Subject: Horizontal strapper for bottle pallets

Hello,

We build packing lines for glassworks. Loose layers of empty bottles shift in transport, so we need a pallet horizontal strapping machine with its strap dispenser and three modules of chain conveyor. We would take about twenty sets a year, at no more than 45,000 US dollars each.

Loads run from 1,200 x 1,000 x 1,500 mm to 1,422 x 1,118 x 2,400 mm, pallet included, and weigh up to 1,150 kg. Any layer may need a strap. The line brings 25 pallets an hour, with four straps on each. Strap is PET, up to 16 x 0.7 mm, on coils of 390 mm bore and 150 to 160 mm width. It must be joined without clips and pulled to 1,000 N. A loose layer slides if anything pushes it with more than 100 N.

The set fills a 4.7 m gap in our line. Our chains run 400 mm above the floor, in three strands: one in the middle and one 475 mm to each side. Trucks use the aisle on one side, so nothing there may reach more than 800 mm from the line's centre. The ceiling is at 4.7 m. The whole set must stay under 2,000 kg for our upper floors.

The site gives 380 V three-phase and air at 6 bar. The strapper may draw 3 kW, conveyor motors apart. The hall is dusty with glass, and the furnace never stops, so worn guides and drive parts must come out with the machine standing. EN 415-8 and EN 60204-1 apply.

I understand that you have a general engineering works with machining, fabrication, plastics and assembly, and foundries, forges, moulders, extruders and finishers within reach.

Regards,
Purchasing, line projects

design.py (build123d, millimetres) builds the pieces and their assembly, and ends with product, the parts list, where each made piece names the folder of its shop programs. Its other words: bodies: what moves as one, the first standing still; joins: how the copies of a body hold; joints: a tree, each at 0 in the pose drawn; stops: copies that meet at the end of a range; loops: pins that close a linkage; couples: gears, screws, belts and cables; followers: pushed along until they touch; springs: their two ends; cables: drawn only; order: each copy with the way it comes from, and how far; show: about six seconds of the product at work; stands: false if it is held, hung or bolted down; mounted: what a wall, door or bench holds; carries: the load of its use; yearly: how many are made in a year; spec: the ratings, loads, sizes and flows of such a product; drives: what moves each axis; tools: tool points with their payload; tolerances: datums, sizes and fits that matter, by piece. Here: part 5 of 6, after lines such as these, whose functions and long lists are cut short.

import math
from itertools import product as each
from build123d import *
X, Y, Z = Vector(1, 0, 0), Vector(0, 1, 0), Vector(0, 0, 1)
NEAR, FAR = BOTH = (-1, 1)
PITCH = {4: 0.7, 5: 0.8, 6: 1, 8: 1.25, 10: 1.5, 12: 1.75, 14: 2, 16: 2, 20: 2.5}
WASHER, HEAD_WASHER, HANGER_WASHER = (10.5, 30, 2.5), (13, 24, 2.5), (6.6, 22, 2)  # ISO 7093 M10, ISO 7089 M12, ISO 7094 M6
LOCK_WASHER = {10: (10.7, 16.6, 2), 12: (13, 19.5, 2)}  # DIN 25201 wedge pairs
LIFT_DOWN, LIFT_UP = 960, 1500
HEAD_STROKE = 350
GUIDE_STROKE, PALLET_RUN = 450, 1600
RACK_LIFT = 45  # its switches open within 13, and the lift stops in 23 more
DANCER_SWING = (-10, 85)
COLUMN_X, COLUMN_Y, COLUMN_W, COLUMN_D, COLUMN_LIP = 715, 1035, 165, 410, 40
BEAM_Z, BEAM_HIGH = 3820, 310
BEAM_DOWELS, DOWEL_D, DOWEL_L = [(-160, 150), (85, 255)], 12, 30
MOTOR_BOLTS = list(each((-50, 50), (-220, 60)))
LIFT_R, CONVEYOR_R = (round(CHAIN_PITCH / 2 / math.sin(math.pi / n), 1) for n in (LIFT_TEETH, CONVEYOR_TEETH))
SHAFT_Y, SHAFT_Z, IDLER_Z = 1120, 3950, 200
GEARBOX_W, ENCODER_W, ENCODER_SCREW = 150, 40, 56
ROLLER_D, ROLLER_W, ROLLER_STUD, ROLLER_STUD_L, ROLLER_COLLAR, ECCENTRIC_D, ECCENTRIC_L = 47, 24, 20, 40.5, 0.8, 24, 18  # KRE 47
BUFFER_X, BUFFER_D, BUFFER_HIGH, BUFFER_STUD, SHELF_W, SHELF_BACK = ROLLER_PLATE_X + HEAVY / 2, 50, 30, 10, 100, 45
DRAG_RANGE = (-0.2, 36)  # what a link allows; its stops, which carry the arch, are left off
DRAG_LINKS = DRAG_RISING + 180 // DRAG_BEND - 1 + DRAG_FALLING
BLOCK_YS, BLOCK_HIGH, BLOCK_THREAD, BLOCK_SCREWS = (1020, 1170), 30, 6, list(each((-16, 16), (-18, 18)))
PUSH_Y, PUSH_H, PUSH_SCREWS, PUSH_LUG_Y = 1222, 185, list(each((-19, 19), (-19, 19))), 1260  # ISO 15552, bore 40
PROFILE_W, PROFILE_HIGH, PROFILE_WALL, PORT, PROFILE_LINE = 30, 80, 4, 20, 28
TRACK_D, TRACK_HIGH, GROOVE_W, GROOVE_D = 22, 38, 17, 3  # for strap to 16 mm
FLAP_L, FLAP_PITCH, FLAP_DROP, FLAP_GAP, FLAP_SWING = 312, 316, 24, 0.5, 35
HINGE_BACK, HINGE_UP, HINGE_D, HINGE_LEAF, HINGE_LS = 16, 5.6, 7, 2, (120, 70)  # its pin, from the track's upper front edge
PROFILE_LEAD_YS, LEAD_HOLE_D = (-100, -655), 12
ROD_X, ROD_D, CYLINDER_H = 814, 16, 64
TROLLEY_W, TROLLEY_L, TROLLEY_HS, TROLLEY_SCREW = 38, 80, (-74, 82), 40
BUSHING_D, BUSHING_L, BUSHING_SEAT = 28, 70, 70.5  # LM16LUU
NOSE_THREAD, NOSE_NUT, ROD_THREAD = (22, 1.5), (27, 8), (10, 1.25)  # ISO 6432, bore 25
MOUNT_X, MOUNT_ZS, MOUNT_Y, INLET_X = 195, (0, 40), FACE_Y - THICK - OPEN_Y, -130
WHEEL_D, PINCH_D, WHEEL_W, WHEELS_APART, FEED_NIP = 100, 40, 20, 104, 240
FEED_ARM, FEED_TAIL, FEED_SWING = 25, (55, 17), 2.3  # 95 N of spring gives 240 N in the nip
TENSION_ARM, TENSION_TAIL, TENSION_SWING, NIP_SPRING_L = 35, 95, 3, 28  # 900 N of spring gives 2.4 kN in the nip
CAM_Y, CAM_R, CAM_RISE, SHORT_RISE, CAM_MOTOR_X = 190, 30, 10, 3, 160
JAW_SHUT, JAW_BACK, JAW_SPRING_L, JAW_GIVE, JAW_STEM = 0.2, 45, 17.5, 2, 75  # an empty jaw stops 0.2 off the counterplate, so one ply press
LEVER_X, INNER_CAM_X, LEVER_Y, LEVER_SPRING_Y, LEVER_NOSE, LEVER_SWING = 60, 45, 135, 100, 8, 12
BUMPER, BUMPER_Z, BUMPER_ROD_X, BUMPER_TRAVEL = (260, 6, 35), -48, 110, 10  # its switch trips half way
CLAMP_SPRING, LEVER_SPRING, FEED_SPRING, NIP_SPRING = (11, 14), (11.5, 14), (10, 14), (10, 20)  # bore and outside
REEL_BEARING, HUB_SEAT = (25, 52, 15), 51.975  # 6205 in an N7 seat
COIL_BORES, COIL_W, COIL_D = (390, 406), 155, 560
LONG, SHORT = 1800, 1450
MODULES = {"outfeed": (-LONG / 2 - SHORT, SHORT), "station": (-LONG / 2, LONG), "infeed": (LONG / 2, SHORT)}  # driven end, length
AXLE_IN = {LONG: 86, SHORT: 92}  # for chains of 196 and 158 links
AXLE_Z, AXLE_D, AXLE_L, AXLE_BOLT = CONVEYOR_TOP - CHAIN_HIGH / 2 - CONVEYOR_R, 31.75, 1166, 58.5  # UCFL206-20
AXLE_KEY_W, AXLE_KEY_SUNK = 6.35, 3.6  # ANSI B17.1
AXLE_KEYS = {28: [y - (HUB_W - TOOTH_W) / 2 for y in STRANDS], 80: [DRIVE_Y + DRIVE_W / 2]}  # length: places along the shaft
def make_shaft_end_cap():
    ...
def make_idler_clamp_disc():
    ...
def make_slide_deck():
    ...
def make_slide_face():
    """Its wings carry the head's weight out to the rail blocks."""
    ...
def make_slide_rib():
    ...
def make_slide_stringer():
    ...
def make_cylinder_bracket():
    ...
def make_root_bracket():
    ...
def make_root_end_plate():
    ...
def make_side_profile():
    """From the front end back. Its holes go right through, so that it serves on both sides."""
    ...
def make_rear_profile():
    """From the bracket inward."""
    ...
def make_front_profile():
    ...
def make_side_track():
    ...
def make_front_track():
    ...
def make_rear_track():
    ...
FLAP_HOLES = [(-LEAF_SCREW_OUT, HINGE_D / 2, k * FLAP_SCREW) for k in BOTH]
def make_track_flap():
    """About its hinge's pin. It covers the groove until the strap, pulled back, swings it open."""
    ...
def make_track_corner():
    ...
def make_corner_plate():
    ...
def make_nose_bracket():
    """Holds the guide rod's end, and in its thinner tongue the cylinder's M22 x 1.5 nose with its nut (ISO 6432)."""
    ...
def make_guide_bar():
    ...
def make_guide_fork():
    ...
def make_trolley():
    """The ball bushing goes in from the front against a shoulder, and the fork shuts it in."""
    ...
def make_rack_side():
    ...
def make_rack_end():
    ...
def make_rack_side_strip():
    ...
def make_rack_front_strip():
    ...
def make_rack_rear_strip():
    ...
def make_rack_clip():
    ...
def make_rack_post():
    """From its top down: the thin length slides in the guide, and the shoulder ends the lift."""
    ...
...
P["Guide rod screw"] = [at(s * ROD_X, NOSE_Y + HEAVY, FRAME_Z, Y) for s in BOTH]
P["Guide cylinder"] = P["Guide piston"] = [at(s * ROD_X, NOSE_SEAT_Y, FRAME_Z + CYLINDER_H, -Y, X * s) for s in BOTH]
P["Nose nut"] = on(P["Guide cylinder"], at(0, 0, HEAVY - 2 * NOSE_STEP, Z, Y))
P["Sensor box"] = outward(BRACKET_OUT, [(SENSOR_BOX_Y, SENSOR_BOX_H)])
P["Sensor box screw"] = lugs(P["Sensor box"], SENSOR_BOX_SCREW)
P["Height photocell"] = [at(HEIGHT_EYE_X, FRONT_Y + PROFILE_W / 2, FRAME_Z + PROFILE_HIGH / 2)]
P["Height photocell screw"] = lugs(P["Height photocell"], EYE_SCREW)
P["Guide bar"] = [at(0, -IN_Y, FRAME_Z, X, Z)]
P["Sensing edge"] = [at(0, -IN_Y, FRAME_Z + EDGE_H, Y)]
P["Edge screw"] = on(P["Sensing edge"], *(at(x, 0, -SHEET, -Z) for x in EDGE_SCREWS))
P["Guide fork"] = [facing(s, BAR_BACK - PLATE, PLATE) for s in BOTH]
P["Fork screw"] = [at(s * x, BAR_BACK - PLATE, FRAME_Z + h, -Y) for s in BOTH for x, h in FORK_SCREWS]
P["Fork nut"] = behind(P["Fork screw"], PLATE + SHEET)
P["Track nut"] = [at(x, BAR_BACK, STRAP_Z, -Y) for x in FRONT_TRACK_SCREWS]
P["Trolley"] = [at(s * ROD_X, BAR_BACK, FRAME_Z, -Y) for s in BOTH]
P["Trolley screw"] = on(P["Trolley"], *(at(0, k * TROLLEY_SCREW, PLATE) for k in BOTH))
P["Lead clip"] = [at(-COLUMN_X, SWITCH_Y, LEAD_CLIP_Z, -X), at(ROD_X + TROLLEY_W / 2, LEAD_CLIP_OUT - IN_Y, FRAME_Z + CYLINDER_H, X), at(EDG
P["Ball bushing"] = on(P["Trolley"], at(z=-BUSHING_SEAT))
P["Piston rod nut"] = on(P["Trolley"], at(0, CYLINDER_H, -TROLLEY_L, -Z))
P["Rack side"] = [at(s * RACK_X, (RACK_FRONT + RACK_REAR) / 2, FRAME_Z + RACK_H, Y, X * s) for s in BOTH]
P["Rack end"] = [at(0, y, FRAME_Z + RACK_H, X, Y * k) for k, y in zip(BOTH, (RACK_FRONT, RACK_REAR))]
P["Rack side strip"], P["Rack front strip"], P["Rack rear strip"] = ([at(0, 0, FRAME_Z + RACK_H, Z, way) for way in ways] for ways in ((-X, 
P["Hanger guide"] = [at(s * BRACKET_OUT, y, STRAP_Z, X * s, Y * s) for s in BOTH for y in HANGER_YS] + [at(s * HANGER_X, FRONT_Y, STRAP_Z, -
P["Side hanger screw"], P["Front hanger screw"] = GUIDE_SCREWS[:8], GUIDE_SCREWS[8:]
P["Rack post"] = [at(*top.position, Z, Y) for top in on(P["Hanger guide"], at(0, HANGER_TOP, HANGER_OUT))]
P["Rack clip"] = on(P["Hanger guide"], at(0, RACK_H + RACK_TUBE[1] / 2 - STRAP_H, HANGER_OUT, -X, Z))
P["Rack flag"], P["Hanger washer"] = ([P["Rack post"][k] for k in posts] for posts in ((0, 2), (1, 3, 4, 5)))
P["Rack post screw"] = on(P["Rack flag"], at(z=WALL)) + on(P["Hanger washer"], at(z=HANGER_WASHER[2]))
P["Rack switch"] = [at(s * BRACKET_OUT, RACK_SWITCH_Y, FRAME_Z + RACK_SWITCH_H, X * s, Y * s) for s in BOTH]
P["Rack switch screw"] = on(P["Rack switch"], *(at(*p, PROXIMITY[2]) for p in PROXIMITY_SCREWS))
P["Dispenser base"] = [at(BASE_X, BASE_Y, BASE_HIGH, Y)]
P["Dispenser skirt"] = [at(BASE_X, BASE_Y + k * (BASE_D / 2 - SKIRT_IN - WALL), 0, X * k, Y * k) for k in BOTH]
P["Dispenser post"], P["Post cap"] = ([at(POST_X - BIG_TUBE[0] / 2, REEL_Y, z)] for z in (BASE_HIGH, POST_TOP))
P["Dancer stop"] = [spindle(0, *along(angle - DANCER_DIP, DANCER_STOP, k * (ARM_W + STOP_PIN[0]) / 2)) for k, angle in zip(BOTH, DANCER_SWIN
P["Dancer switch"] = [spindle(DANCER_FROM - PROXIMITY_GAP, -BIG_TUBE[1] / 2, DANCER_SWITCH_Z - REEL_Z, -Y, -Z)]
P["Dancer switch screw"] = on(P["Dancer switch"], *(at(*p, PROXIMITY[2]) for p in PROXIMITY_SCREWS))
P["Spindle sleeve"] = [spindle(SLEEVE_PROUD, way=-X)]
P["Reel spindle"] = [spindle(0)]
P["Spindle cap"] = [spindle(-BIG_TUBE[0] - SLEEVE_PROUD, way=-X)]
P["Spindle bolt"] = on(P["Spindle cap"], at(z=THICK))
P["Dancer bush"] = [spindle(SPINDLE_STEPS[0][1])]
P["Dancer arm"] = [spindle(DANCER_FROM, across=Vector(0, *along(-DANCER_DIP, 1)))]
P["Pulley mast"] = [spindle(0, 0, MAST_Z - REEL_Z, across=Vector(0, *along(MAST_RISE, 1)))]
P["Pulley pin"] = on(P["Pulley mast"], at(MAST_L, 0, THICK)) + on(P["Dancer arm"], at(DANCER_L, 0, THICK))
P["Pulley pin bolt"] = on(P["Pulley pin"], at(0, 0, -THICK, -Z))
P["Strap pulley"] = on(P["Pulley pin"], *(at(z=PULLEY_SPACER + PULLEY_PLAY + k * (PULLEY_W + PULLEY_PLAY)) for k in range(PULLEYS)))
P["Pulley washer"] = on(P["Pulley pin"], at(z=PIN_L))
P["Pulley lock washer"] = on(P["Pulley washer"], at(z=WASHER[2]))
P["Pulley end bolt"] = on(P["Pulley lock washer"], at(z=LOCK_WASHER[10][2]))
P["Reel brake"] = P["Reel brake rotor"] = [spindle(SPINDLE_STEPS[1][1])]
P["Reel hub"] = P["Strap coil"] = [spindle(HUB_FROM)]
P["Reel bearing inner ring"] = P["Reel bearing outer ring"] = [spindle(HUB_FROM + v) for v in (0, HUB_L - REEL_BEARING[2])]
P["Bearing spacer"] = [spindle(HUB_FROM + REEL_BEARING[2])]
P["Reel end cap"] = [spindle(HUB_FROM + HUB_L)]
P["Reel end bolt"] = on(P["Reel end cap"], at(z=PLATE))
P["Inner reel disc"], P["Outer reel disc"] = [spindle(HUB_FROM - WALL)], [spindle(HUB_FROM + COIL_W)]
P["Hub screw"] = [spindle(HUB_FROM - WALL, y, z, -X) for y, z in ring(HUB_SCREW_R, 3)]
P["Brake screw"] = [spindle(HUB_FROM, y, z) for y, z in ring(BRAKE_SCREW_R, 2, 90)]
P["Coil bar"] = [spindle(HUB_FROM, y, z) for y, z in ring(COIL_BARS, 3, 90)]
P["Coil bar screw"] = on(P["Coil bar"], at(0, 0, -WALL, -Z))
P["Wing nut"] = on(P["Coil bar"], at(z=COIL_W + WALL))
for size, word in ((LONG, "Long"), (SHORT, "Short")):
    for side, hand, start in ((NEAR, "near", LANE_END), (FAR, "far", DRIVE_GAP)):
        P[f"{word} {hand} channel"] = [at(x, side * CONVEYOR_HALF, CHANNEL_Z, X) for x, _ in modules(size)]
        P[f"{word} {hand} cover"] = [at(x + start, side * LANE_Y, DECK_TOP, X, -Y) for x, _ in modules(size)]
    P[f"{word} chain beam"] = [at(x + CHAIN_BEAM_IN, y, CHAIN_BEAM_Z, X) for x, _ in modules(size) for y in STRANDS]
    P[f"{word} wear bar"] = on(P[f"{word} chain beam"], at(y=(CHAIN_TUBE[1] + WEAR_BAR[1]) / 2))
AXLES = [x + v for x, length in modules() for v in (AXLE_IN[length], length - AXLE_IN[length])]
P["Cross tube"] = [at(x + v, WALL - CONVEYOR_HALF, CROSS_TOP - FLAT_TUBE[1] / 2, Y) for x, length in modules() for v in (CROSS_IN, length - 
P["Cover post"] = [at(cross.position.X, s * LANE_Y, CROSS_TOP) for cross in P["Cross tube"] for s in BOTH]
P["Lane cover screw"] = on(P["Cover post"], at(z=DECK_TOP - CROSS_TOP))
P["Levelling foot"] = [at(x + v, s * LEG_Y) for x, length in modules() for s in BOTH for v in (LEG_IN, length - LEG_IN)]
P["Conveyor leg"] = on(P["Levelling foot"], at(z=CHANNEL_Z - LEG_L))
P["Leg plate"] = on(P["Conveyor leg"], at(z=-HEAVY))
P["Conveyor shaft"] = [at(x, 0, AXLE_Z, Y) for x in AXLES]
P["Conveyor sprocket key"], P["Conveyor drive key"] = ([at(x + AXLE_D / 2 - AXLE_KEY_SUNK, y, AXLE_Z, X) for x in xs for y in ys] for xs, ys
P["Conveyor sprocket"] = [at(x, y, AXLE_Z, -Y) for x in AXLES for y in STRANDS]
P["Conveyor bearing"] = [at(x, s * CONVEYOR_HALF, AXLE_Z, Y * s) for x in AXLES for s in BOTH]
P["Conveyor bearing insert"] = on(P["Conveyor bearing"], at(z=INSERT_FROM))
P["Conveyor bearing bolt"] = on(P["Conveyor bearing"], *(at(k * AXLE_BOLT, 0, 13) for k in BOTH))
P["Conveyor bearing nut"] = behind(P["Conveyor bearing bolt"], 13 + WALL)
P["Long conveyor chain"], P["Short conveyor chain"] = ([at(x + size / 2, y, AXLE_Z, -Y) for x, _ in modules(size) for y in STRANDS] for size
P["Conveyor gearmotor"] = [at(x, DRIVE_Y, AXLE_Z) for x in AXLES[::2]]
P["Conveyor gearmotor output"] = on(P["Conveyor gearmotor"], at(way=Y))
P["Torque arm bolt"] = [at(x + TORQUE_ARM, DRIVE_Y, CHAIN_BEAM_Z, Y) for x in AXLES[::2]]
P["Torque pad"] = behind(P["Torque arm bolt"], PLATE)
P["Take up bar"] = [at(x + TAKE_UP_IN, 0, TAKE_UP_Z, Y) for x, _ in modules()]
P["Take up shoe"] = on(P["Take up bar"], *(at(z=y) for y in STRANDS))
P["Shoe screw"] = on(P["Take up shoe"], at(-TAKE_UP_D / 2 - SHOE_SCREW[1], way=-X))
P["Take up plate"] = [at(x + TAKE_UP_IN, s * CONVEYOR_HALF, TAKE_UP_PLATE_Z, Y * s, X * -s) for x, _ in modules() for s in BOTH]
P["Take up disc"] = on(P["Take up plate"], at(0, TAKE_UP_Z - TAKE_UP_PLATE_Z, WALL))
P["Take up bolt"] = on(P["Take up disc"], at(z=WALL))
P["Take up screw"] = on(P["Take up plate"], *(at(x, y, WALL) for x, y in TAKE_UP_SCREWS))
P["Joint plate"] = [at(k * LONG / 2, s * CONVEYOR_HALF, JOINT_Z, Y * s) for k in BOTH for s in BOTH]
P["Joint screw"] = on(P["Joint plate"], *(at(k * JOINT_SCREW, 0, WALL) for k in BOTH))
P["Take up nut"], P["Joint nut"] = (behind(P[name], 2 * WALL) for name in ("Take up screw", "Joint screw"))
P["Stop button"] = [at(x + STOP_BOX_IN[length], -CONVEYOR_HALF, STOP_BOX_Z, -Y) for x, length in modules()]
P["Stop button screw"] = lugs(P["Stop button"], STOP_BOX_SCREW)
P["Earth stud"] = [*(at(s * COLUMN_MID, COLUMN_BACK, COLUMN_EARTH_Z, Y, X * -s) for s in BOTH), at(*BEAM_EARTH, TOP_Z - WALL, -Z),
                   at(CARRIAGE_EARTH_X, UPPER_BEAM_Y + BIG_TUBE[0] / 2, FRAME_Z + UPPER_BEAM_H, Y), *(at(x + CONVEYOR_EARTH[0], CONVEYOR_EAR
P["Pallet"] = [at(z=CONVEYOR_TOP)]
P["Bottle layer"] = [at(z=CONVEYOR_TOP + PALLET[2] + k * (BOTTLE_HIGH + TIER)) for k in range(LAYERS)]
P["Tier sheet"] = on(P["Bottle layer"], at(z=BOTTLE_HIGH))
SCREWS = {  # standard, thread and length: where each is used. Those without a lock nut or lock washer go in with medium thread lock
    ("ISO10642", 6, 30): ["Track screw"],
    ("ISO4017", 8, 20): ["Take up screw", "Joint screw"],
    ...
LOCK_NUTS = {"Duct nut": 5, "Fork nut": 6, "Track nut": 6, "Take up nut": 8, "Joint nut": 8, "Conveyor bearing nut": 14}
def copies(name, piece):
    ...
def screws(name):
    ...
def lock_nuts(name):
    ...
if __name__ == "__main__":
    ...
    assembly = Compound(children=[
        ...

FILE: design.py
        *copies("Push rod nut", make_thin_nut(12)),  # Push rod nut
        *copies("Profile rail", make_profile_rail()),  # Profile rail
        *screws("Profile rail screw"),  # Profile rail screw
        *copies("Rail block", make_rail_block()),  # Rail block
        *screws("Rail block screw"),  # Rail block screw
        *copies("Slide deck", make_slide_deck()),  # Slide deck
        *copies("Slide face", make_slide_face()),  # Slide face
        *copies("Slide rib", make_slide_rib()),  # Slide rib
        *copies("Slide stringer", make_slide_stringer()),  # Slide stringer
        *copies("Cylinder bracket", make_cylinder_bracket()),  # Cylinder bracket
        *copies("Head cylinder", make_head_cylinder()),  # Head cylinder
        *copies("Head piston", make_head_piston()),  # Head piston
        *screws("Head cylinder screw"),  # Head cylinder screw
        *copies("Head case", make_head_case()),  # Head case
        *copies("Head cover", make_head_cover()),  # Head cover
        *copies("Press and cutter", make_press_and_cutter()),  # Press and cutter
        *copies("Head washer", make_ring(*HEAD_WASHER)),  # Head washer
        *screws("Head bolt"),  # Head bolt
        *copies("Feed wheel", make_strap_wheel()),  # Feed wheel
        *copies("Tension wheel", make_strap_wheel()),  # Tension wheel
        *copies("Feed servo", make_wheel_servo(62, 55, 60, 100)),  # Feed servo
        *copies("Tension servo", make_wheel_servo(115, 100, 80, 105)),  # Tension servo
        *copies("Feed pinch wheel", make_ring(12.1, PINCH_D, WHEEL_W)),  # Feed pinch wheel
        *copies("Tension pinch wheel", make_ring(12.1, PINCH_D, WHEEL_W)),  # Tension pinch wheel
        *copies("Feed rocker", make_feed_rocker()),  # Feed rocker
        *copies("Tension rocker", make_tension_rocker()),  # Tension rocker
        *copies("Cam roller", make_cam_roller()),  # Cam roller
        *copies("Feed nip spring", make_ring(*FEED_SPRING, SPRING_L)),  # Feed nip spring
        *copies("Pull nip spring", make_ring(*NIP_SPRING, NIP_SPRING_L)),  # Pull nip spring
        *copies("Camshaft", make_camshaft()),  # Camshaft
        *copies("Cam servo", make_cam_servo()),  # Cam servo
        *copies("Strap clamp", make_strap_clamp()),  # Strap clamp
        *copies("Slotted strap clamp", make_slotted_strap_clamp()),  # Slotted strap clamp
        *copies("Clamp plunger", make_clamp_plunger()),  # Clamp plunger
        *copies("Jaw spring", make_ring(12.2, 25, JAW_SPRING_L)),  # Jaw spring
        *copies("Press spring", make_ring(12.2, 25, JAW_SPRING_L)),  # Press spring
        *copies("Heater", make_heater()),  # Heater
        *copies("Counterplate", make_counterplate()),  # Counterplate
        *copies("Head gate", make_head_gate()),  # Head gate
        *copies("Head bumper", make_head_bumper()),  # Head bumper
        *copies("Bumper spring", make_ring(11, 13, TRACK_D - BUMPER_BACK)),  # Bumper spring
        *copies("Clamp spring", make_ring(*CLAMP_SPRING, SPRING_L)),  # Clamp spring
        *copies("Lever spring", make_ring(*LEVER_SPRING, HEAD_ROOF - LEVER_TOP)),  # Lever spring
        *copies("Root bracket", make_root_bracket()),  # Root bracket
        *copies("Root end plate", make_root_end_plate()),  # Root end plate
        *screws("Root screw"),  # Root screw
        *screws("Strut screw"),  # Strut screw
        *copies("Side profile", make_side_profile()),  # Side profile
        *copies("Profile grommet", make_grommet(LEAD_HOLE_D, 7, PROFILE_WALL, 28)),  # Profile grommet
        *copies("Rear profile", make_rear_profile()),  # Rear profile
        *copies("Front profile", make_front_profile()),  # Front profile
        *screws("Profile screw"),  # Profile screw
        *copies("Corner plate", make_corner_plate()),  # Corner plate
        *screws("Corner plate screw"),  # Corner plate screw
        *copies("Side track", make_side_track()),  # Side track
        *copies("Rear track", make_rear_track()),  # Rear track
        *copies("Front track", make_front_track()),  # Front track
        *screws("Track screw"),  # Track screw
        *copies("Flap hinge", make_flap_hinge()),  # Flap hinge
        *copies("Flap hinge leaf", make_flap_hinge_leaf()),  # Flap hinge leaf
        *screws("Hinge screw"),  # Hinge screw
        *copies("Track flap", make_track_flap()),  # Track flap
        *screws("Flap screw"),  # Flap screw
        *copies("Track corner", make_track_corner()),  # Track corner
        *screws("Track corner screw"),  # Track corner screw
        *copies("Nose bracket", make_nose_bracket()),  # Nose bracket
        *screws("Nose bracket screw"),  # Nose bracket screw
        *copies("Guide rod", make_guide_rod()),  # Guide rod
        *screws("Guide rod screw"),  # Guide rod screw
        *copies("Guide cylinder", make_guide_cylinder()),  # Guide cylinder
        *copies("Guide piston", make_guide_piston()),  # Guide piston
        *copies("Nose nut", make_nose_nut()),  # Nose nut
        *copies("Sensor box", make_sensor_box()),  # Sensor box
        *screws("Sensor box screw"),  # Sensor box screw
        *copies("Height photocell", make_photocell(Y - X)),  # Height photocell
        *screws("Height photocell screw"),  # Height photocell screw
        *copies("Guide bar", make_guide_bar()),  # Guide bar
        *copies("Sensing edge", make_sensing_edge()),  # Sensing edge
        *screws("Edge screw"),  # Edge screw
        *copies("Guide fork", make_guide_fork()),  # Guide fork
        *screws("Fork screw"),  # Fork screw
        *lock_nuts("Fork nut"),  # Fork nut
        *lock_nuts("Track nut"),  # Track nut
        *copies("Trolley", make_trolley()),  # Trolley
        *screws("Trolley screw"),  # Trolley screw
        *copies("Ball bushing", make_ring(ROD_D + 0.04, BUSHING_D, BUSHING_L)),  # Ball bushing
        *copies("Piston rod nut", make_thin_nut(10)),  # Piston rod nut
        *copies("Rack side", make_rack_side()),  # Rack side
        *copies("Rack end", make_rack_end()),  # Rack end
        *copies("Rack side strip", make_rack_side_strip()),  # Rack side strip
        *copies("Rack front strip", make_rack_front_strip()),  # Rack front strip
        *copies("Rack rear strip", make_rack_rear_strip()),  # Rack rear strip
        *copies("Rack clip", make_rack_clip()),  # Rack clip
        *copies("Hanger guide", make_hanger_guide()),  # Hanger guide
        *screws("Side hanger screw"),  # Side hanger screw
        *screws("Front hanger screw"),  # Front hanger screw
        *copies("Rack post", make_rack_post()),  # Rack post
        *copies("Rack flag", make_rack_flag()),  # Rack flag
        *copies("Hanger washer", make_ring(*HANGER_WASHER)),  # Hanger washer
        *screws("Rack post screw"),  # Rack post screw
        *copies("Rack switch", make_proximity_switch()),  # Rack switch
        *screws("Rack switch screw"),  # Rack switch screw
        *copies("Dispenser base", make_dispenser_base()),  # Dispenser base
        *copies("Dispenser skirt", make_dispenser_skirt()),  # Dispenser skirt
        *copies("Dispenser post", make_dispenser_post()),  # Dispenser post
        *copies("Post cap", make_post_cap()),  # Post cap
        *copies("Dancer stop", make_dancer_stop()),  # Dancer stop
        *copies("Dancer switch", make_proximity_switch()),  # Dancer switch
        *screws("Dancer switch screw"),  # Dancer switch screw
        *copies("Spindle sleeve", make_spindle_sleeve()),  # Spindle sleeve
        *copies("Reel spindle", make_reel_spindle()),  # Reel spindle
        *copies("Spindle cap", make_shaft_end_cap()),  # Spindle cap
        *screws("Spindle bolt"),  # Spindle bolt
        *copies("Dancer bush", make_dancer_bush()),  # Dancer bush
        *copies("Dancer arm", make_dancer_arm()),  # Dancer arm
        *copies("Pulley mast", make_pulley_mast()),  # Pulley mast
        *copies("Pulley pin", make_pulley_pin()),  # Pulley pin
        *screws("Pulley pin bolt"),  # Pulley pin bolt
        *copies("Strap pulley", make_strap_pulley()),  # Strap pulley
        *copies("Pulley washer", make_ring(*WASHER)),  # Pulley washer
        *copies("Pulley lock washer", make_ring(*LOCK_WASHER[10])),  # Pulley lock washer
        *screws("Pulley end bolt"),  # Pulley end bolt
        *copies("Reel brake", make_reel_brake()),  # Reel brake
        *copies("Reel brake rotor", make_reel_brake_rotor()),  # Reel brake rotor
        *copies("Reel hub", make_reel_hub()),  # Reel hub
        *copies("Strap coil", make_ring(COIL_BORES[0], COIL_D, COIL_W)),  # Strap coil
        *copies("Reel bearing inner ring", make_ring(REEL_BEARING[0], 33.6, REEL_BEARING[2])),  # Reel bearing inner ring
        *copies("Reel bearing outer ring", make_ring(33.7, *REEL_BEARING[1:])),  # Reel bearing outer ring
        *copies("Bearing spacer", make_bearing_spacer()),  # Bearing spacer
        *copies("Reel end cap", make_reel_end_cap()),  # Reel end cap
        *screws("Reel end bolt"),  # Reel end bolt
        *copies("Inner reel disc", make_inner_reel_disc()),  # Inner reel disc
        *copies("Outer reel disc", make_outer_reel_disc()),  # Outer reel disc
        *screws("Hub screw"),  # Hub screw
        *screws("Brake screw"),  # Brake screw
        *copies("Coil bar", make_coil_bar()),  # Coil bar
        *screws("Coil bar screw"),  # Coil bar screw
        *copies("Wing nut", make_wing_nut()),  # Wing nut
        *copies("Long near channel", make_long_near_channel()),  # Long near channel
        *copies("Long near cover", make_long_near_cover()),  # Long near cover
        *copies("Long far channel", make_long_far_channel()),  # Long far channel
        *copies("Long far cover", make_long_far_cover()),  # Long far cover
        *copies("Long chain beam", make_long_chain_beam()),  # Long chain beam
        *copies("Long wear bar", make_long_wear_bar()),  # Long wear bar
        *copies("Short near channel", make_short_near_channel()),  # Short near channel
        *copies("Short near cover", make_short_near_cover()),  # Short near cover
        *copies("Short far channel", make_short_far_channel()),  # Short far channel
        *copies("Short far cover", make_short_far_cover()),  # Short far cover
        *copies("Short chain beam", make_short_chain_beam()),  # Short chain beam
        *copies("Short wear bar", make_short_wear_bar()),  # Short wear bar
        *copies("Cross tube", make_cross_tube()),  # Cross tube
        *copies("Cover post", make_cover_post()),  # Cover post
        *screws("Lane cover screw"),  # Lane cover screw
        *copies("Levelling foot", make_levelling_foot()),  # Levelling foot
        *copies("Conveyor leg", make_conveyor_leg()),  # Conveyor leg
        *copies("Leg plate", make_leg_plate()),  # Leg plate
        *copies("Conveyor shaft", make_conveyor_shaft()),  # Conveyor shaft
        *copies("Conveyor sprocket key", make_key(AXLE_KEY_W, min(AXLE_KEYS), AXLE_KEY_W)),  # Conveyor sprocket key
        *copies("Conveyor drive key", make_key(AXLE_KEY_W, max(AXLE_KEYS), AXLE_KEY_W)),  # Conveyor drive key
        *copies("Conveyor sprocket", make_conveyor_sprocket()),  # Conveyor sprocket
        *copies("Conveyor bearing", make_oval_flange_unit()),  # Conveyor bearing
        *copies("Conveyor bearing insert", make_ring(AXLE_D, 44.5, 38)),  # Conveyor bearing insert
        *screws("Conveyor bearing bolt"),  # Conveyor bearing bolt
        *lock_nuts("Conveyor bearing nut"),  # Conveyor bearing nut
        *copies("Long conveyor chain", make_chain(LONG - 2 * AXLE_IN[LONG], CONVEYOR_R)),  # Long conveyor chain
        *copies("Short conveyor chain", make_chain(SHORT - 2 * AXLE_IN[SHORT], CONVEYOR_R)),  # Short conveyor chain
        *copies("Conveyor gearmotor", make_conveyor_gearmotor()),  # Conveyor gearmotor
        *copies("Conveyor gearmotor output", make_conveyor_gearmotor_output()),  # Conveyor gearmotor output
        *screws("Torque arm bolt"),  # Torque arm bolt
        *copies("Torque pad", make_torque_pad()),  # Torque pad
        *copies("Take up bar", make_take_up_bar()),  # Take up bar
        *copies("Take up shoe", make_take_up_shoe()),  # Take up shoe
        *screws("Shoe screw"),  # Shoe screw
        *copies("Take up plate", make_take_up_plate()),  # Take up plate
        *copies("Take up disc", make_idler_clamp_disc()),  # Take up disc
        *screws("Take up bolt"),  # Take up bolt
        *screws("Take up screw"),  # Take up screw
        *lock_nuts("Take up nut"),  # Take up nut
        *copies("Joint plate", make_joint_plate()),  # Joint plate
        *screws("Joint screw"),  # Joint screw
        *lock_nuts("Joint nut"),  # Joint nut
        *copies("Stop button", make_stop_button()),  # Stop button
        *screws("Stop button screw"),  # Stop button screw
        *copies("Earth stud", make_earth_stud()),  # Earth stud
        *copies("Pallet", make_pallet()),  # Pallet
        *copies("Bottle layer", make_bottle_layer()),  # Bottle layer
        *copies("Tier sheet", make_tier_sheet()),  # Tier sheet
    ])

# ---------------------------------------------------------------- product

def every(*names):
    return [f"{name}-{k + 1}" for name in names for k in range(len(P[name]))]


def place_of(copy):
    name, _, number = copy.rpartition("-")
    return P[name][int(number) - 1]


def spot_of(copy):
    return [round(v, 3) for v in place_of(copy).position]


def axis_of(copy):
    return [round(v, 4) for v in place_of(copy).z_axis.direction]


def on_side(side, *names):
    return [c for c in every(*names) if spot_of(c)[0] * side > 0]


def in_module(module, *names):
    start, length = MODULES[module]
    return [c for c in every(*names) if start - 1 < spot_of(c)[0] < start + length - 1]


def share(name, k, count):
    """The k-th of count equal shares of a piece's copies."""
    size = len(P[name]) // count
    return every(name)[k * size:(k + 1) * size]


def made(material, finish, *names):
    return {name: {"folder": name.lower().replace(" ", "_"), "material": material, "finish": finish} for name in names}


def unit(sold_as, *parts):
    """A bought unit; each part is (name, material, finish, grams)."""
    return {name: {"bought": sold_as, "material": material, "finish": finish, "grams": grams} for name, material, finish, grams in parts}


def threads(m, points, way, length, male=False, pitch=None):
    return [{"male": male, "d": m, "pitch": pitch or PITCH[m], "from": list(p), "to": list(Vector(p) + way * length)} for p in points]


STEEL, C45, ALUMINIUM, EXTRUSION, ACETAL = "mild steel S235", "steel C45", "aluminium 6061-T6", "aluminium 6063-T6", "acetal (POM)"
BRONZE, FREE_CUTTING, STAINLESS = "phosphor bronze", "free-cutting steel 11SMnPb30", "stainless steel 304"
GREY, RED, DARK, BRICK, BLACK = "#b9bbae paint", "#c8392e paint", "#39403e paint", "#b47a70 paint", "black plastic"

RACK_STRIPS = ("Rack side strip", "Rack front strip", "Rack rear strip")

pieces = {
    **made(STEEL, GREY, "Foot", "Gusset", "Near lower column", "Near upper column", "Far lower column", "Far upper column", "Near column head", "Far column head", "Head plate", "Column lid", "Stop shelf",
           "Lower chain cover", "Upper chain cover", "Drag chain tray", "Switch rail", "Lower tie", "Tie pad", "Top beam", "Beam end plate", "Motor plate",
           "Carriage cheek", "Cheek stiffener", "Carriage roof", "Upper beam", "Rear beam", "Rail ledge", "Roller stub", "Roller plate", "Side roller lug", "Anchor lug", "Anchor cap",
           "Idler bridge", "Column strip", "Roller hatch", "Locking socket", "Bed beam", "Rail pad", "Rack clip",
           "Outrigger", "Arm plate", "Switch flag", "Drag chain arm", "Push lug", "Inlet bracket", "Slide deck", "Slide face", "Slide rib", "Slide stringer", "Cylinder bracket",
           "Dispenser base", "Dispenser skirt", "Dispenser post", "Spindle sleeve", "Post cap", "Dancer stop", "Dancer arm", "Pulley mast", "Joint plate"),
    **made(STEEL, RED, "Root bracket", "Guide bar", "Rack side", "Rack end", "Rack post", *RACK_STRIPS),
    **made(STEEL, "#c9b232 paint", "Warning fin"),
    **made(STEEL, DARK, "Long near channel", "Long far channel", "Short near channel", "Short far channel", "Long chain beam", "Short chain beam", "Long wear bar", "Short wear bar",
           "Cross tube", "Cover post", "Torque pad", "Conveyor leg", "Leg plate"),
    **made(STEEL, BRICK, "Long near cover", "Long far cover", "Short near cover", "Short far cover"),
    **made(STEEL, "zinc steel", "Root end plate", "Shaft end cap", "Idler clamp disc", "Reel end cap", "Chain anchor", "Cheek plate", "Guide fork", "Rack flag", "Take up plate", "Bearing spacer"),
    **made(C45, "steel", "Guide rail"),
    **made(C45, "blackened steel", "Long lift shaft", "Short lift shaft", "Idler pin", "Inlet pin", "Reel spindle", "Pulley pin", "Conveyor shaft", "Take up bar", "Locking pin"),
    **made(ALUMINIUM, "aluminium", "Track corner", "Corner plate", "Nose bracket", "Trolley", "Hanger guide", "Reel hub", "Inner reel disc", "Outer reel disc"),
    **made(FREE_CUTTING, "zinc steel", "Coil bar"),
    **made(EXTRUSION, "aluminium", "Side profile", "Rear profile", "Front profile", "Side track", "Rear track", "Front track"),
    **made(STAINLESS, "stainless steel", "Track flap", "Bed shim"),
    **made(BRONZE, "bronze", "Dancer bush"),
    **made(ACETAL, BLACK, "Strap pulley", "Take up shoe"),
    "Inlet pulley": {"folder": "strap_pulley", "material": ACETAL, "finish": BLACK},
    "Spindle cap": {"folder": "shaft_end_cap", "material": STEEL, "finish": "zinc steel"},
    "Take up disc": {"folder": "idler_clamp_disc", "material": STEEL, "finish": "zinc steel"},
    **{name: {"bought": f"{standard} M{m}x{length}"} for (standard, m, length), uses in SCREWS.items() for name in uses},
    **{name: {"bought": f"ISO7040 M{m}"} for name, m in LOCK_NUTS.items()},
    "Roller nut": {"bought": "ISO4035 M20x1.5"}, "Push rod nut": {"bought": "ISO4035 M12x1.25"}, "Piston rod nut": {"bought": "ISO4035 M10x1.25"},
    "Idler jack nut": {"bought": "ISO4035 M12"}, "Levelling nut": {"bought": "ISO4035 M8"},
    "Wing nut": {"bought": "DIN315 M10"}, "Beam dowel": {"bought": f"ISO2338 {DOWEL_D}x{DOWEL_L}"}, "Head washer": {"bought": "ISO7089 M12"},
    "Reel bearing inner ring": {"bought": "BEARING 6205"}, "Reel bearing outer ring": {"bought": "BEARING 6205"},
    **unit("large washer DIN 9021 for M10", *((name, "steel", "zinc steel", 12) for name in ("Idler washer", "Inlet washer", "Pulley washer"))),
    **unit("parallel key DIN 6885 A 12 x 8 x 32", ("Gearbox key", "steel", "steel", 22), ("Sprocket key", "steel", "steel", 22)),
    **unit("parallel key ANSI B17.1, 1/4 inch square x 28", ("Conveyor sprocket key", "steel", "steel", 8)),
    **unit("parallel key ANSI B17.1, 1/4 inch square x 80", ("Conveyor drive key", "steel", "steel", 25)),
    **unit("extra large washer DIN 440 for M6", ("Hanger washer", "steel", "zinc steel", 5)),
    **unit("wedge lock washer pair DIN 25201 for M12", ("Shaft lock washer", "steel", "zinc steel", 3)),
    **unit("wedge lock washer pair DIN 25201 for M10", *((name, "steel", "zinc steel", 2) for name in ("Inlet lock washer", "Pulley lock washer"))),
    **unit("levelling foot M20 x 120 with lock nut and anchor holes, 20 kN", ("Levelling foot", "steel", "blackened steel", 900)),
    **unit("rubber buffer 50 x 30 with bonded striker plate and M10 stud", ("Buffer", "rubber NR", "black rubber", 150)),
    **unit("rubber grommet for a 25 mm hole", *((name, "rubber EPDM", "black rubber", 5) for name in ("Grommet", "Lead grommet"))),
    **unit("rubber sleeve grommet for a 12 mm hole, 28 long", ("Profile grommet", "rubber EPDM", "black rubber", 1)),
    **unit("self-closing hinge 120 long with stops, one leaf tapped M4, closing torque 0.05 N m", ("Flap hinge", "stainless steel", "stainless steel", 48), ("Flap hinge leaf", "stainless steel", "stainless steel", 38)),
    **unit("cylinder mounting nut M22 x 1.5", ("Nose nut", "steel", "zinc steel", 16)),
    **unit("pressure-sensitive edge 24 V, 1000 long, on a rail with M5 slot nuts, trips at 20 N", ("Sensing edge", "aluminium", "black paint", 750)),
    **unit("rubber blanking grommet for a 60 mm hole", ("Blanking plug", "rubber EPDM", "grey rubber", 15)),
    **unit("parallel-shaft geared motor 380 V 1.1 kW, 285 N m at 35 rpm, gearbox 40:1, hollow shaft 40, spring brake of twice the motor's torque with hand release", ("Lift gearmotor", "cast iron", "#3c3640 paint", 36000), ("Lift gearmotor output", "steel", "steel", 1800)),
    **unit("hollow-shaft encoder 24 V, 1024 pulses, bore 40 with clamp ring", ("Lift encoder", "aluminium", "black paint", 450), ("Lift encoder rotor", "steel", "steel", 200)),
    **unit("flange ball bearing unit UCF208 with concentric clamp collar", ("Lift bearing", "cast iron", "#35506b paint", 1500), ("Lift bearing insert", "steel", "steel", 400)),
    **unit("flange ball bearing unit UCFL206-20 with concentric clamp collar", ("Conveyor bearing", "cast iron", "grey paint", 650), ("Conveyor bearing insert", "steel", "steel", 250)),
    **unit("sprocket 12B-1, 19 hardened teeth, bore 40 with keyway", ("Lift sprocket", "steel", "blackened steel", 1600)),
    **unit("idler sprocket 12B-1, 19 teeth, on a sealed ball bearing of bore 20", ("Idler sprocket", "steel", "blackened steel", 780), ("Idler inner ring", "steel", "steel", 60)),
    **unit("sprocket 12B-1, 25 teeth, with keyed taper clamp bush 1610 for 1 1/4 inch", ("Conveyor sprocket", "steel", "blackened steel", 2000)),
    **unit("roller chain 12B-1, 19.05 mm pitch, 405 links", ("Lift chain", "steel", "blackened steel", 8950)),
    **unit("roller chain connecting link 12B-1, cottered", ("Chain connecting link", "steel", "blackened steel", 25)),
    **unit("straight-plate roller chain 12B-1, 19.05 mm pitch, 196 links", ("Long conveyor chain", "steel", "blackened steel", 4700)),
    **unit("straight-plate roller chain 12B-1, 19.05 mm pitch, 158 links", ("Short conveyor chain", "steel", "blackened steel", 3800)),
    **unit("worm geared motor 380 V 0.55 kW 1400 rpm, gearbox 60:1, with encoder, torque arm, and keyed hollow shaft with clamp collar", ("Conveyor gearmotor", "aluminium", "#2c3033 paint", 14500), ("Conveyor gearmotor output", "steel", "steel", 700)),
    **unit("sealed stud track roller KRE 47 PP, needle bearing on an eccentric stud", ("Guide roller stud", "steel", "steel", 190), ("Guide roller", "steel", "steel", 210)),
    **unit("profile rail HGR20 x 620 with two sealed HGH20CA blocks", ("Profile rail", "steel", "steel", 1370), ("Rail block", "steel", "steel", 300)),
    **unit("pneumatic cylinder ISO 15552, bore 40, stroke 350, 6 bar, cushioned, with position sensors", ("Head cylinder", "aluminium", "aluminium", 1400), ("Head piston", "steel", "chrome", 750)),
    **unit("pneumatic cylinder ISO 6432, bore 25, stroke 450, rod extended by 18, 6 bar, cushioned, with position sensors", ("Guide cylinder", "stainless steel", "stainless steel", 420), ("Guide piston", "steel", "chrome", 350)),
    **unit("hardened chromed shaft 16 h6 x 632, ends tapped M8", ("Guide rod", "steel", "chrome", 980)),
    **unit("sealed linear ball bushing LM16LUU", ("Ball bushing", "steel", "steel", 145)),
    **unit("spring-applied brake 24 V 25 W, 8 N m, with clamp hub 30", ("Reel brake", "steel", "black paint", 1300), ("Reel brake rotor", "steel", "zinc steel", 620)),
    **unit("drag chain 45 x 100, self-supporting, least radius 125, end links with steel inserts and strain-relief combs", ("Drag chain link", "PA6", BLACK, 120), ("Drag chain fixed end", "PA6", BLACK, 140), ("Drag chain moving end", "PA6", BLACK, 450)),
    **unit("terminal box IP65 with glands, a 46-pole power socket and a 108-pole signal socket, 400 V 16 A", ("Base connector box", "steel", GREY, 2600)),
    **unit("terminal box IP65 with glands and remote inputs, 400 V 16 A", ("Junction box", "steel", GREY, 3000)),
    **unit("valve island 24 V, two 5/3 closed-centre valves, one with twin outlets, each with flow controls and its own pressure regulator for 0.5 to 7 bar, and a 2/2 creep valve with throttle", ("Valve island", "aluminium", "aluminium", 1220)),
    **unit("filter regulator G1/4 with gauge, pressure switch and 24 V dump valve", ("Air unit", "aluminium", "#4a4a4e paint", 1300)),
    **unit("cable duct 40 x 28 x 560", ("Cable duct", "PVC", "#8089a0 plastic", 220)),
    **unit("self-adhesive cable clamp for 5 to 7 mm", ("Lead clip", "PA6", BLACK, 2)),
    **unit("twin cable cleat", ("Cable cleat", "PA6", BLACK, 25)),
    **unit("triple cable clamp with steel inserts", *((name, "PA6", BLACK, 100) for name in ("Tray clamp", "Roof clamp"))),
    **unit("earth stud M5 with serrated flange, ring terminal and lock nut", ("Earth stud", "brass", "brass", 12)),
    **unit("sensor distributor 24 V, four M12 sockets", ("Sensor box", "PBT", "#b5b5b0 plastic", 180)),
    **unit("inductive safety limit switch 24 V, 40 x 40, range 15, two channels that open when the flag arrives", ("Lift limit switch", "PBT", "#45463f plastic", 220)),
    **unit("inductive safety switch 24 V, range 4, two channels that open when the target leaves", ("Rack switch", "PBT", "#45403f plastic", 80)),
    **unit("inductive proximity switch 24 V, range 4", ("Dancer switch", "PBT", "#45403f plastic", 80)),
    **unit("diffuse laser photocell 24 V with swivel head", *((name, "ABS", "#9a9598 plastic", 150) for name in ("Pallet photocell", "Presence photocell", "Height photocell"))),
    **unit("emergency stop button station 24 V, two channels, with reset", ("Stop button", "PC", "#b0b0a4 plastic", 600)),
    **unit("emergency stop button 24 V in a box, two channels", ("Rear stop button", "PC", "#c9b232 plastic", 250)),
    **unit("terminal box IP65 150 x 130 x 60, 24 V", ("Top terminal box", "PC", "#b9bbae plastic", 400)),
    **unit("heat-seal strapping head for PET 8 to 16 mm, 230 V, with planetary gearbox servo motors, encoders, 150 W heater, thermocouple, thermal fuse, strap sensor and bumper switch",
           ("Head case", "aluminium", "#4c4a52 paint", 16500), ("Head cover", "aluminium", "#4c4a52 paint", 1900), ("Feed servo", "steel", "black paint", 2300),
           ("Tension servo", "steel", "black paint", 8500), ("Cam servo", "steel", "black paint", 5200), ("Feed wheel", "steel", "steel", 1500), ("Tension wheel", "steel", "steel", 1500),
           ("Feed pinch wheel", "steel", "steel", 180), ("Tension pinch wheel", "steel", "steel", 180), ("Camshaft", "steel", "steel", 3400), ("Strap clamp", "steel", "steel", 260),
           ("Slotted strap clamp", "steel", "steel", 290), ("Press and cutter", "steel", "steel", 260), ("Clamp plunger", "steel", "steel", 410), ("Heater", "steel", "steel", 520), ("Counterplate", "steel", "steel", 560),
           ("Head gate", "steel", "steel", 1400), ("Feed rocker", "steel", "steel", 150), ("Tension rocker", "steel", "steel", 550), ("Cam roller", "steel", "steel", 110), ("Head bumper", "aluminium", "aluminium", 190),
           ("Jaw spring", "spring steel", "steel", 44),  # ten disc springs DIN 2093 A 25, preloaded to 2.2 kN
           ("Press spring", "spring steel", "steel", 34)),  # thirteen disc springs DIN 2093 B 25, preloaded to 500 N
    **unit("compression spring 1.5 x 14, free length 38", ("Clamp spring", "spring steel", "steel", 5)),
    **unit("compression spring 1.25 x 14, free length 70", ("Lever spring", "spring steel", "steel", 6)),
    **unit("compression spring 2 x 14, free length 38", ("Feed nip spring", "spring steel", "steel", 9)),
    **unit("compression spring 1 x 13, free length 48", ("Bumper spring", "spring steel", "steel", 2)),
    **unit("die spring ISO 10243 heavy load, 20 across, 129 N/mm, free length 38", ("Pull nip spring", "spring steel", "steel", 32)),
    **unit("PET strap 16 x 0.7, coil of bore 390", ("Strap coil", "PET", "#2c5a38 plastic", 22000)),
    **unit("plastic pallet 1200 x 1000", ("Pallet", "HDPE", "#7d8280 plastic", 20000)),
    **unit("layer of 180 glass bottles", ("Bottle layer", "glass", "#17571f plastic", 88000)),
    **unit("tier sheet 1200 x 1000", ("Tier sheet", "PP", "#77757a plastic", 1500)),
}
for name in ("Strap coil", "Pallet", "Bottle layer", "Tier sheet"):
    pieces[name]["prop"] = True
for name in ("Root screw", "Strut screw", "Profile screw", "Corner plate screw"):
    pieces[name]["finish"] = "blackened steel"

for name, listed in {
    "Levelling foot": threads(20, [(0, 0, 140)], -Z, 100, male=True),
    "Buffer": threads(BUFFER_STUD, [(0, 0, 0)], -Z, 12, male=True),
    "Flap hinge leaf": threads(4, FLAP_HOLES, -Y, HINGE_LEAF),
    "Sensing edge": threads(5, EDGE_HOLES, Z, 10),
    "Nose nut": threads(NOSE_THREAD[0], [(0, 0, 0)], Z, NOSE_NUT[1], pitch=NOSE_THREAD[1]),
    "Earth stud": threads(5, [(0, 0, 0)], -Z, 5, male=True),
    "Tray clamp": threads(5, TRAY_CLAMP_HOLES, Z, 10),
    "Roof clamp": threads(5, TRAY_CLAMP_HOLES, Z, 10),
    "Guide roller stud": threads(ROLLER_STUD, [(0, 0, -ECCENTRIC_L)], -Z, ROLLER_STUD_L - ECCENTRIC_L, male=True, pitch=1.5),
    "Lift gearmotor": threads(12, [(x, y, BEAM_Z - SHAFT_Z) for x, y in MOTOR_BOLTS], Z, 25) + threads(5, [(GEARBOX_W / 2, k * ENCODER_SCREW, 0) for k in BOTH], -X, 12),
    "Rail block": threads(5, [(x, y, BLOCK_HIGH) for x, y in BLOCK_SCREWS], -Z, BLOCK_THREAD),
    "Head cylinder": threads(6, [(x, y, 0) for x, y in PUSH_SCREWS], -Z, 16),
    "Head piston": threads(12, [(0, 0, PUSH_THREAD[0])], Z, PUSH_THREAD[1] - PUSH_THREAD[0], male=True, pitch=1.25),
    "Guide cylinder": threads(22, [(0, 0, 0)], Z, 22, male=True, pitch=1.5),
    "Guide piston": threads(10, [(0, 0, GUIDE_ROD_END - 26)], Z, 26, male=True, pitch=1.25),
    "Guide rod": threads(8, [(0, 0, 0)], Z, 22) + threads(8, [(0, 0, GUIDE_ROD_L)], -Z, 22),
    "Head case": threads(12, [(k * MOUNT_X, MOUNT_Y, z) for k in BOTH for z in MOUNT_ZS], -Y, 28),
    "Drag chain fixed end": threads(6, FIXED_END_HOLES, -Y, 9),
    "Drag chain moving end": threads(6, MOVING_END_HOLES, -Z, 9),
    "Reel brake rotor": threads(6, ROTOR_HOLES, -Z, 10),
    "Trolley": threads(10, [(0, CYLINDER_H, -TROLLEY_L)], Z, 19, pitch=1.25),
}.items():
    pieces[name]["threads"] = listed

# Bodies and joints
TRACK_RUNS = every("Side track", "Rear track", "Front track")
RUN_SCREWS, RUN_FLAPS = ({track: [next(left) for _ in range(count)] for track, count in zip(TRACK_RUNS, counts)} for left, counts in (
    (iter(every("Track screw")), [len(run[1]) for run in RUNS]), (iter(every("Track flap")), [run[2] for run in RUNS])))


def with_flaps(flaps, *names):
    """The copies of those pieces that belong to the flaps."""
    return [c for flap in flaps for name in names for c in share(name, every("Track flap").index(flap), len(P["Track flap"]))]


ON_TRACK = {track: [track, *RUN_SCREWS[track], *with_flaps(RUN_FLAPS[track], "Flap hinge", "Hinge screw")] for track in TRACK_RUNS}
FLAPS = {f"flap {k + 1}": flap for k, flap in enumerate(every("Track flap"))}
BAR_FLAPS = [flap for track in every("Front track") for flap in RUN_FLAPS[track]]
HEAD_FIXED = every("Head case", "Head cover", "Feed servo", "Tension servo", "Cam servo")
HEAD_MOVING = {"feed wheel": "Feed wheel-1", "tension wheel": "Tension wheel-1", "feed rocker": "Feed rocker-1", "tension rocker": "Tension rocker-1",
               "feed pinch": "Feed pinch wheel-1", "tension pinch": "Tension pinch wheel-1", "cam roller": "Cam roller-1", "sealing cams": "Camshaft-1",
               "end clamp": "Clamp plunger-1", "loop clamp": "Clamp plunger-2", "press": "Clamp plunger-3",
               "end clamp jaw": "Slotted strap clamp-1", "loop clamp jaw": "Strap clamp-1", "press jaw": "Press and cutter-1",
               "heater": "Heater-1", "counterplate": "Counterplate-1", "head gate": "Head gate-1", "bumper": "Head bumper-1"}
CLAMPS, LEVERS, NIPS = ("end clamp", "loop clamp", "press"), ("heater", "counterplate", "head gate"), ("feed", "tension")
DISC_STACKS = every("Jaw spring", "Press spring")
HEAD_SPRINGS = [  # copy, the body that it stands on, the body that it pushes, length
    *((copy, "head slide", body, SPRING_L) for copy, body in zip(every("Clamp spring", "Feed nip spring"), (*CLAMPS, "feed rocker"))),
    *((copy, body, f"{body} jaw", JAW_SPRING_L) for copy, body in zip(DISC_STACKS, CLAMPS)),
    *((copy, "head slide", body, HEAD_ROOF - LEVER_TOP) for copy, body in zip(every("Lever spring"), LEVERS)),
    *((copy, "head slide", "bumper", TRACK_D - BUMPER_BACK) for copy in every("Bumper spring")),
    ("Pull nip spring-1", "head slide", "tension rocker", NIP_SPRING_L),
]
IDLE_WHEELS = {copy.lower().replace("-", " "): copy for copy in every("Guide roller", "Inlet pulley", "Idler sprocket", "Strap pulley")}
DRAG_BODIES = [f"chain link {k + 1}" for k in range(DRAG_LINKS)]
INLET_AXLE = ("Inlet pin", "Inlet pin bolt", "Inlet washer", "Inlet lock washer", "Inlet end bolt")
CONVEYOR_KEYS = ("Conveyor sprocket key", "Conveyor drive key")
AXLE_BODIES = [f"{module} {end}" for module in MODULES for end in ("drive", "return")]

bodies = {
    "ground": ["Foot-1"],
    "lift shaft": every("Long lift shaft", "Short lift shaft", "Lift gearmotor output", "Lift encoder rotor", "Gearbox key", "Sprocket key", "Lift bearing insert", "Lift sprocket", "Shaft end cap", "Shaft lock washer", "Shaft end bolt"),
    "carriage": every("Carriage cheek", "Cheek stiffener", "Carriage roof", "Upper beam", "Rear beam", "Rail ledge", "Roller stub", "Roller plate", "Side roller lug", "Guide roller stud", "Roller nut",
                      "Stiffener screw", "Cheek plate", "Cheek plate screw", "Lead grommet", "Bed beam", "Rail pad", "Bed shim", "Bed screw", "Profile grommet", "Nose nut",
                      "Chain anchor", "Chain connecting link", "Anchor lug", "Anchor cap", "Levelling screw", "Levelling nut",
                      "Chain screw", "Outrigger", "Arm plate", "Warning fin", "Switch flag", "Drag chain arm", "Drag chain moving end", "Moving end screw", "Junction box", "Valve island",
                      "Carriage box screw", "Cable duct", "Duct screw", "Duct nut", "Roof clamp", "Roof clamp screw", "Push lug", "Push rod nut", "Head piston", "Profile rail", "Profile rail screw", "Root bracket", "Root end plate", "Root screw",
                      "Strut screw", "Side profile", "Rear profile", "Front profile", "Profile screw", "Corner plate", "Corner plate screw", "Track corner", "Track corner screw", "Nose bracket",
                      "Nose bracket screw", "Guide rod", "Guide rod screw", "Guide cylinder", "Sensor box", "Sensor box screw", "Height photocell", "Height photocell screw", "Hanger guide",
                      "Side hanger screw", "Front hanger screw", "Rack switch", "Rack switch screw", "Inlet bracket", *INLET_AXLE) + ["Earth stud-4"] + [c for track in TRACK_RUNS[:-2] for c in ON_TRACK[track]],
    "head slide": every("Slide deck", "Slide face", "Slide rib", "Slide stringer", "Cylinder bracket", "Rail block", "Rail block screw", "Head cylinder", "Head cylinder screw", "Head washer", "Head bolt") + HEAD_FIXED,
    "guide bar": every("Guide bar", "Sensing edge", "Edge screw", "Guide fork", "Fork screw", "Fork nut", "Track nut", "Trolley", "Trolley screw", "Ball bushing", "Guide piston", "Piston rod nut")
                 + every("Lead clip")[1:] + [c for track in TRACK_RUNS[-2:] for c in ON_TRACK[track]],
    "safety rack": every("Rack side", "Rack end", *RACK_STRIPS, "Rack clip", "Rack post", "Rack flag", "Hanger washer", "Rack post screw"),
    "dancer": ["Dancer arm-1", "Dancer bush-1", "Pulley pin-2", "Pulley pin bolt-2", "Pulley washer-2", "Pulley lock washer-2", "Pulley end bolt-2"],
    "reel": every("Reel hub", "Reel bearing outer ring", "Reel brake rotor", "Inner reel disc", "Outer reel disc", "Hub screw", "Brake screw", "Coil bar", "Coil bar screw", "Wing nut", "Strap coil"),
    "load": every("Pallet", "Bottle layer", "Tier sheet"),
    **{f"locking pin {k}": [f"Locking pin-{k}"] for k in (1, 2)},
    **{body: with_flaps([flap], "Track flap", "Flap hinge leaf", "Flap screw") for body, flap in FLAPS.items()},
    **{body: [copy] for body, copy in (*HEAD_MOVING.items(), *IDLE_WHEELS.items(), *zip(DRAG_BODIES, every("Drag chain link")))},
    **{body: [c for c in every("Conveyor shaft", "Conveyor sprocket", "Conveyor bearing insert", "Conveyor gearmotor output", *CONVEYOR_KEYS) if abs(spot_of(c)[0] - x) < AXLE_D]
       for body, x in zip(AXLE_BODIES, AXLES)},
}
for copy, body, *_ in HEAD_SPRINGS:
    bodies[body].append(copy)


def hinge(body, parent, copy, axis=None, **more):
    return {"name": body, "type": "hinge", "on": parent, "moves": body, "at": spot_of(copy), "axis": axis_of(copy) if axis is None else list(axis), **more}


def slide(name, body, parent, copy, axis, low, high, **more):
    return {"name": name, "type": "slide", "on": parent, "moves": body, "at": spot_of(copy), "axis": list(axis), "range": [low, high], **more}


def carrier(copy):
    """The body that an idle wheel turns on."""
    return "carriage" if copy in every("Guide roller", "Inlet pulley") else "dancer" if copy in share("Strap pulley", 1, 2) else "ground"


def lifted(lift):
    angles = {body: now - drawn for body, now, drawn in zip(DRAG_BODIES, drag_bends(lift), drag_bends(0))}
    del angles[DRAG_BODIES[1]], angles[DRAG_BODIES[-3]]
    return {"lift": lift, **angles}


RAISED = lifted(640)  # the frame is clear above the load

joints = [
    slide("lift", "carriage", "ground", "Roller stub-1", Z, -LIFT_DOWN, LIFT_UP),
    hinge("lift shaft", "ground", "Lift gearmotor output-1"),
    slide("head advance", "head slide", "carriage", "Rail block-1", -Y, 0, HEAD_STROKE, after=RAISED),
    slide("guide bar", "guide bar", "carriage", "Ball bushing-1", Y, 0, GUIDE_STROKE, after=RAISED),
    slide("safety rack", "safety rack", "carriage", "Rack post-1", Z, 0, RACK_LIFT, holds_by="load"),  # it hangs by its weight until an obstacle lifts it, and can also tilt
    *(hinge(body, "guide bar" if flap in BAR_FLAPS else "carriage", flap, range=[-FLAP_SWING, 0]) for body, flap in FLAPS.items()),
    *(hinge(f"{nip} wheel", "head slide", HEAD_MOVING[f"{nip} wheel"]) for nip in NIPS),
    *(hinge(f"{nip} rocker", "head slide", HEAD_MOVING[f"{nip} rocker"], range=[-swing, 0]) for nip, swing in zip(NIPS, (FEED_SWING, TENSION_SWING))),
    *(hinge(f"{nip} pinch", f"{nip} rocker", HEAD_MOVING[f"{nip} pinch"]) for nip in NIPS),  # the strap turns them
    hinge("cam roller", "tension rocker", "Cam roller-1"),  # its cam turns it
    hinge("sealing cams", "head slide", "Camshaft-1", -X),  # so that each ramp pushes its lever the way that the nose swings
    *(slide(body, body, "head slide", HEAD_MOVING[body], -Y, 0, rise) for body, rise in zip(CLAMPS, (SHORT_RISE, CAM_RISE, CAM_RISE))),
    *(slide(f"{body} jaw", f"{body} jaw", body, HEAD_MOVING[body], Y, 0, JAW_GIVE) for body in CLAMPS),
    hinge("heater", "head slide", "Heater-1", X, range=[0, LEVER_SWING]),
    *(hinge(body, "head slide", HEAD_MOVING[body], X, range=[-LEVER_SWING, 0]) for body in LEVERS[1:]),
    slide("bumper", "bumper", "head slide", "Head bumper-1", Y, 0, BUMPER_TRAVEL),
    *(slide(f"locking pin {k}", f"locking pin {k}", "ground", f"Locking pin-{k}", Y, 0, COLUMN_D, loose=True) for k in (1, 2)),
    hinge("reel", "ground", "Reel hub-1", holds_by=["Reel brake-1", "Reel brake rotor-1"]),
    hinge("dancer", "ground", "Dancer bush-1", -X, range=list(DANCER_SWING), holds_by="load"),  # it hangs in the strap, between the braked reel and the head
    *(hinge(body, carrier(copy), copy) for body, copy in IDLE_WHEELS.items()),
    *(hinge(body, "ground", copy) for body, copy in zip(AXLE_BODIES, every("Conveyor shaft"))),
    *(hinge(body, parent, copy, Y, range=[DRAG_RANGE[0] * (parent != "ground") - bend, DRAG_RANGE[1] - bend], limp=True) for body, parent, copy, bend in zip(DRAG_BODIES, ["ground", *DRAG_BODIES], every("Drag chain link"), drag_bends(0))),
    slide("pallet", "load", "ground", "Pallet-1", X, -PALLET_RUN, PALLET_RUN, after=RAISED, lifts_off=True),  # no guided slide: the chains carry it by friction, and on into the rest of the line
]
CHAINS = ("Long conveyor chain", "Short conveyor chain")
couples = [
    {"follows": "lift shaft", "drive": "lift", "ratio": round(-math.degrees(1 / LIFT_R), 3), "between": ["Lift sprocket-1", "Chain anchor-1"], "belt": "Lift chain-1"},  # it is the shaft that drives the carriage, through both chains
    *({"follows": f"idler sprocket {k}", "drive": "lift shaft", "between": [f"Idler sprocket-{k}", f"Lift sprocket-{k}"], "belt": f"Lift chain-{k}"} for k in (1, 2)),
    *({"follows": f"{m} return", "drive": f"{m} drive", "between": in_module(m, "Conveyor sprocket")[4::-3], "belt": in_module(m, *CHAINS)[1]} for m in MODULES),
    *({"follows": body, "drive": "lift", "between": [copy, *on_side(spot_of(copy)[0], "Guide rail")], "friction": True} for body, copy in IDLE_WHEELS.items() if copy in every("Guide roller")),
]


# Joins. Welds are MAG fillets, but for the butt welds of the columns' lengths and heads and of the rack's mitres.
# Each clamp is the collar, ring or taper bush of a bought part, whose slit and screws are not drawn
def joined(how, name, *hosts):
    """Each copy of a piece, joined to its share of each host's copies."""
    own = every(name)
    return [[own[k * len(own) // n], theirs[k * len(theirs) // n], how] for theirs in map(every, hosts) for n in [max(len(own), len(theirs))] for k in range(n)]


def all_joined(how, these, those):
    return [[a, b, how] for a in these for b in those]


CHANNELS = ("Long near channel", "Short near channel", "Long far channel", "Short far channel")
CHAIN_BEAMS, WEAR_BARS = ("Long chain beam", "Short chain beam"), ("Long wear bar", "Short wear bar")
LANE_COVERS = ("Long near cover", "Long far cover", "Short near cover", "Short far cover")
COLUMNS = {NEAR: ("Near lower column-1", "Near upper column-1"), FAR: ("Far lower column-1", "Far upper column-1")}
COLUMN_HEADS = ("Near column head", "Far column head")
joins = [
    *(join for s, (lower, upper) in COLUMNS.items() for join in (
        *all_joined("weld", [lower], [upper, *on_side(s, "Foot", "Gusset", "Idler bridge", "Locking socket"), on_side(s, "Stop shelf")[0]]),
        *all_joined("weld", [upper], [*on_side(s, *COLUMN_HEADS), on_side(s, "Stop shelf")[1]]),
        [*on_side(s, "Head plate", *COLUMN_HEADS), "weld"], [*on_side(s, "Blanking plug", *COLUMN_HEADS), "snap"])),
    *joined("weld", "Gusset", "Foot"), *joined("weld", "Tie pad", "Lower tie"),
    *all_joined("weld", ["Drag chain tray-1"], COLUMNS[NEAR]), *([rail, part, "weld"] for rail, part in zip(every("Switch rail"), COLUMNS[NEAR])),
    *joined("weld", "Column strip", "Far upper column"), *([clip, host, "glue"] for clip, host in zip(every("Lead clip"), ("Near upper column-1", "Trolley-2", "Guide bar-1"))),
    *joined("weld", "Top beam", "Beam end plate", "Motor plate"), *joined("press", "Beam dowel", "Head plate"), *joined("snap", "Grommet", "Top beam"),
    *([copy, shaft, "clamp"] for s, shaft in zip(BOTH, every("Long lift shaft", "Short lift shaft")) for copy in on_side(s, "Lift bearing insert", "Lift encoder rotor")),
    *all_joined("weld", every("Carriage cheek"), every("Carriage roof", "Upper beam", "Rear beam")),
    *joined("weld", "Carriage cheek", "Cheek stiffener", "Roller stub", "Outrigger"), *joined("weld", "Roller stub", "Roller plate", "Side roller lug"),
    *joined("weld", "Outrigger", "Arm plate"), *all_joined("weld", ["Outrigger-1"], every("Warning fin", "Switch flag")),
    *([copy, on_side(s, "Roller stub")[1], "weld"] for s in BOTH for copy in on_side(s, "Anchor lug", "Anchor cap")), *joined("weld", "Anchor cap", "Anchor lug"),
    ["Drag chain arm-1", "Carriage cheek-1", "weld"], ["Inlet bracket-1", "Rear beam-1", "weld"],
    *joined("snap", "Lead grommet", "Upper beam"), *joined("snap", "Profile grommet", "Side profile"),
    *joined("weld", "Bed beam", "Rail ledge", "Push lug"), *joined("weld", "Rail pad", "Rail ledge"),
    *joined("weld", "Slide deck", "Slide face", "Slide rib", "Slide stringer", "Cylinder bracket"), *joined("weld", "Slide rib", "Slide face", "Slide stringer"),
    *all_joined("weld", every("Rack side"), every("Rack end")),
    *([clip, bar, "weld"] for clip, bar in zip(every("Rack clip"), 2 * ["Rack side-1"] + 2 * ["Rack side-2"] + 2 * ["Rack end-1"])), *joined("weld", "Rack post", "Rack clip"),
    *([strip, bar, "weld"] for strip, bar in zip(every(*RACK_STRIPS), every("Rack side", "Rack end"))),  # stitched
    *joined("weld", "Dispenser base", "Dispenser skirt", "Dispenser post"), *joined("weld", "Dispenser post", "Post cap", "Dancer stop", "Spindle sleeve", "Pulley mast"),
    *joined("press", "Dancer bush", "Dancer arm"), *joined("press", "Reel bearing outer ring", "Reel hub"), *joined("clamp", "Reel brake", "Reel spindle"),
    *(join for m in MODULES for join in (
        *all_joined("weld", in_module(m, "Cross tube"), in_module(m, *CHANNELS, *CHAIN_BEAMS)),
        *([leg, in_module(m, *CHANNELS)[k // 2], "weld"] for k, leg in enumerate(in_module(m, "Conveyor leg"))),
        [*in_module(m, "Torque pad"), in_module(m, *CHAIN_BEAMS)[1], "weld"])),
    *joined("weld", "Cover post", "Cross tube"),
    *joined("weld", "Long wear bar", "Long chain beam"), *joined("weld", "Short wear bar", "Short chain beam"), *joined("weld", "Leg plate", "Conveyor leg"),
    *joined("clamp", "Conveyor sprocket", "Conveyor shaft"), *joined("clamp", "Conveyor bearing insert", "Conveyor shaft"),
    *([output, shaft, "clamp"] for output, shaft in zip(every("Conveyor gearmotor output"), every("Conveyor shaft")[::2])),
    *joined("rests", "Tier sheet", "Bottle layer"),
    *([layer, under, "rests"] for layer, under in zip(every("Bottle layer"), every("Pallet", "Tier sheet"))),
]
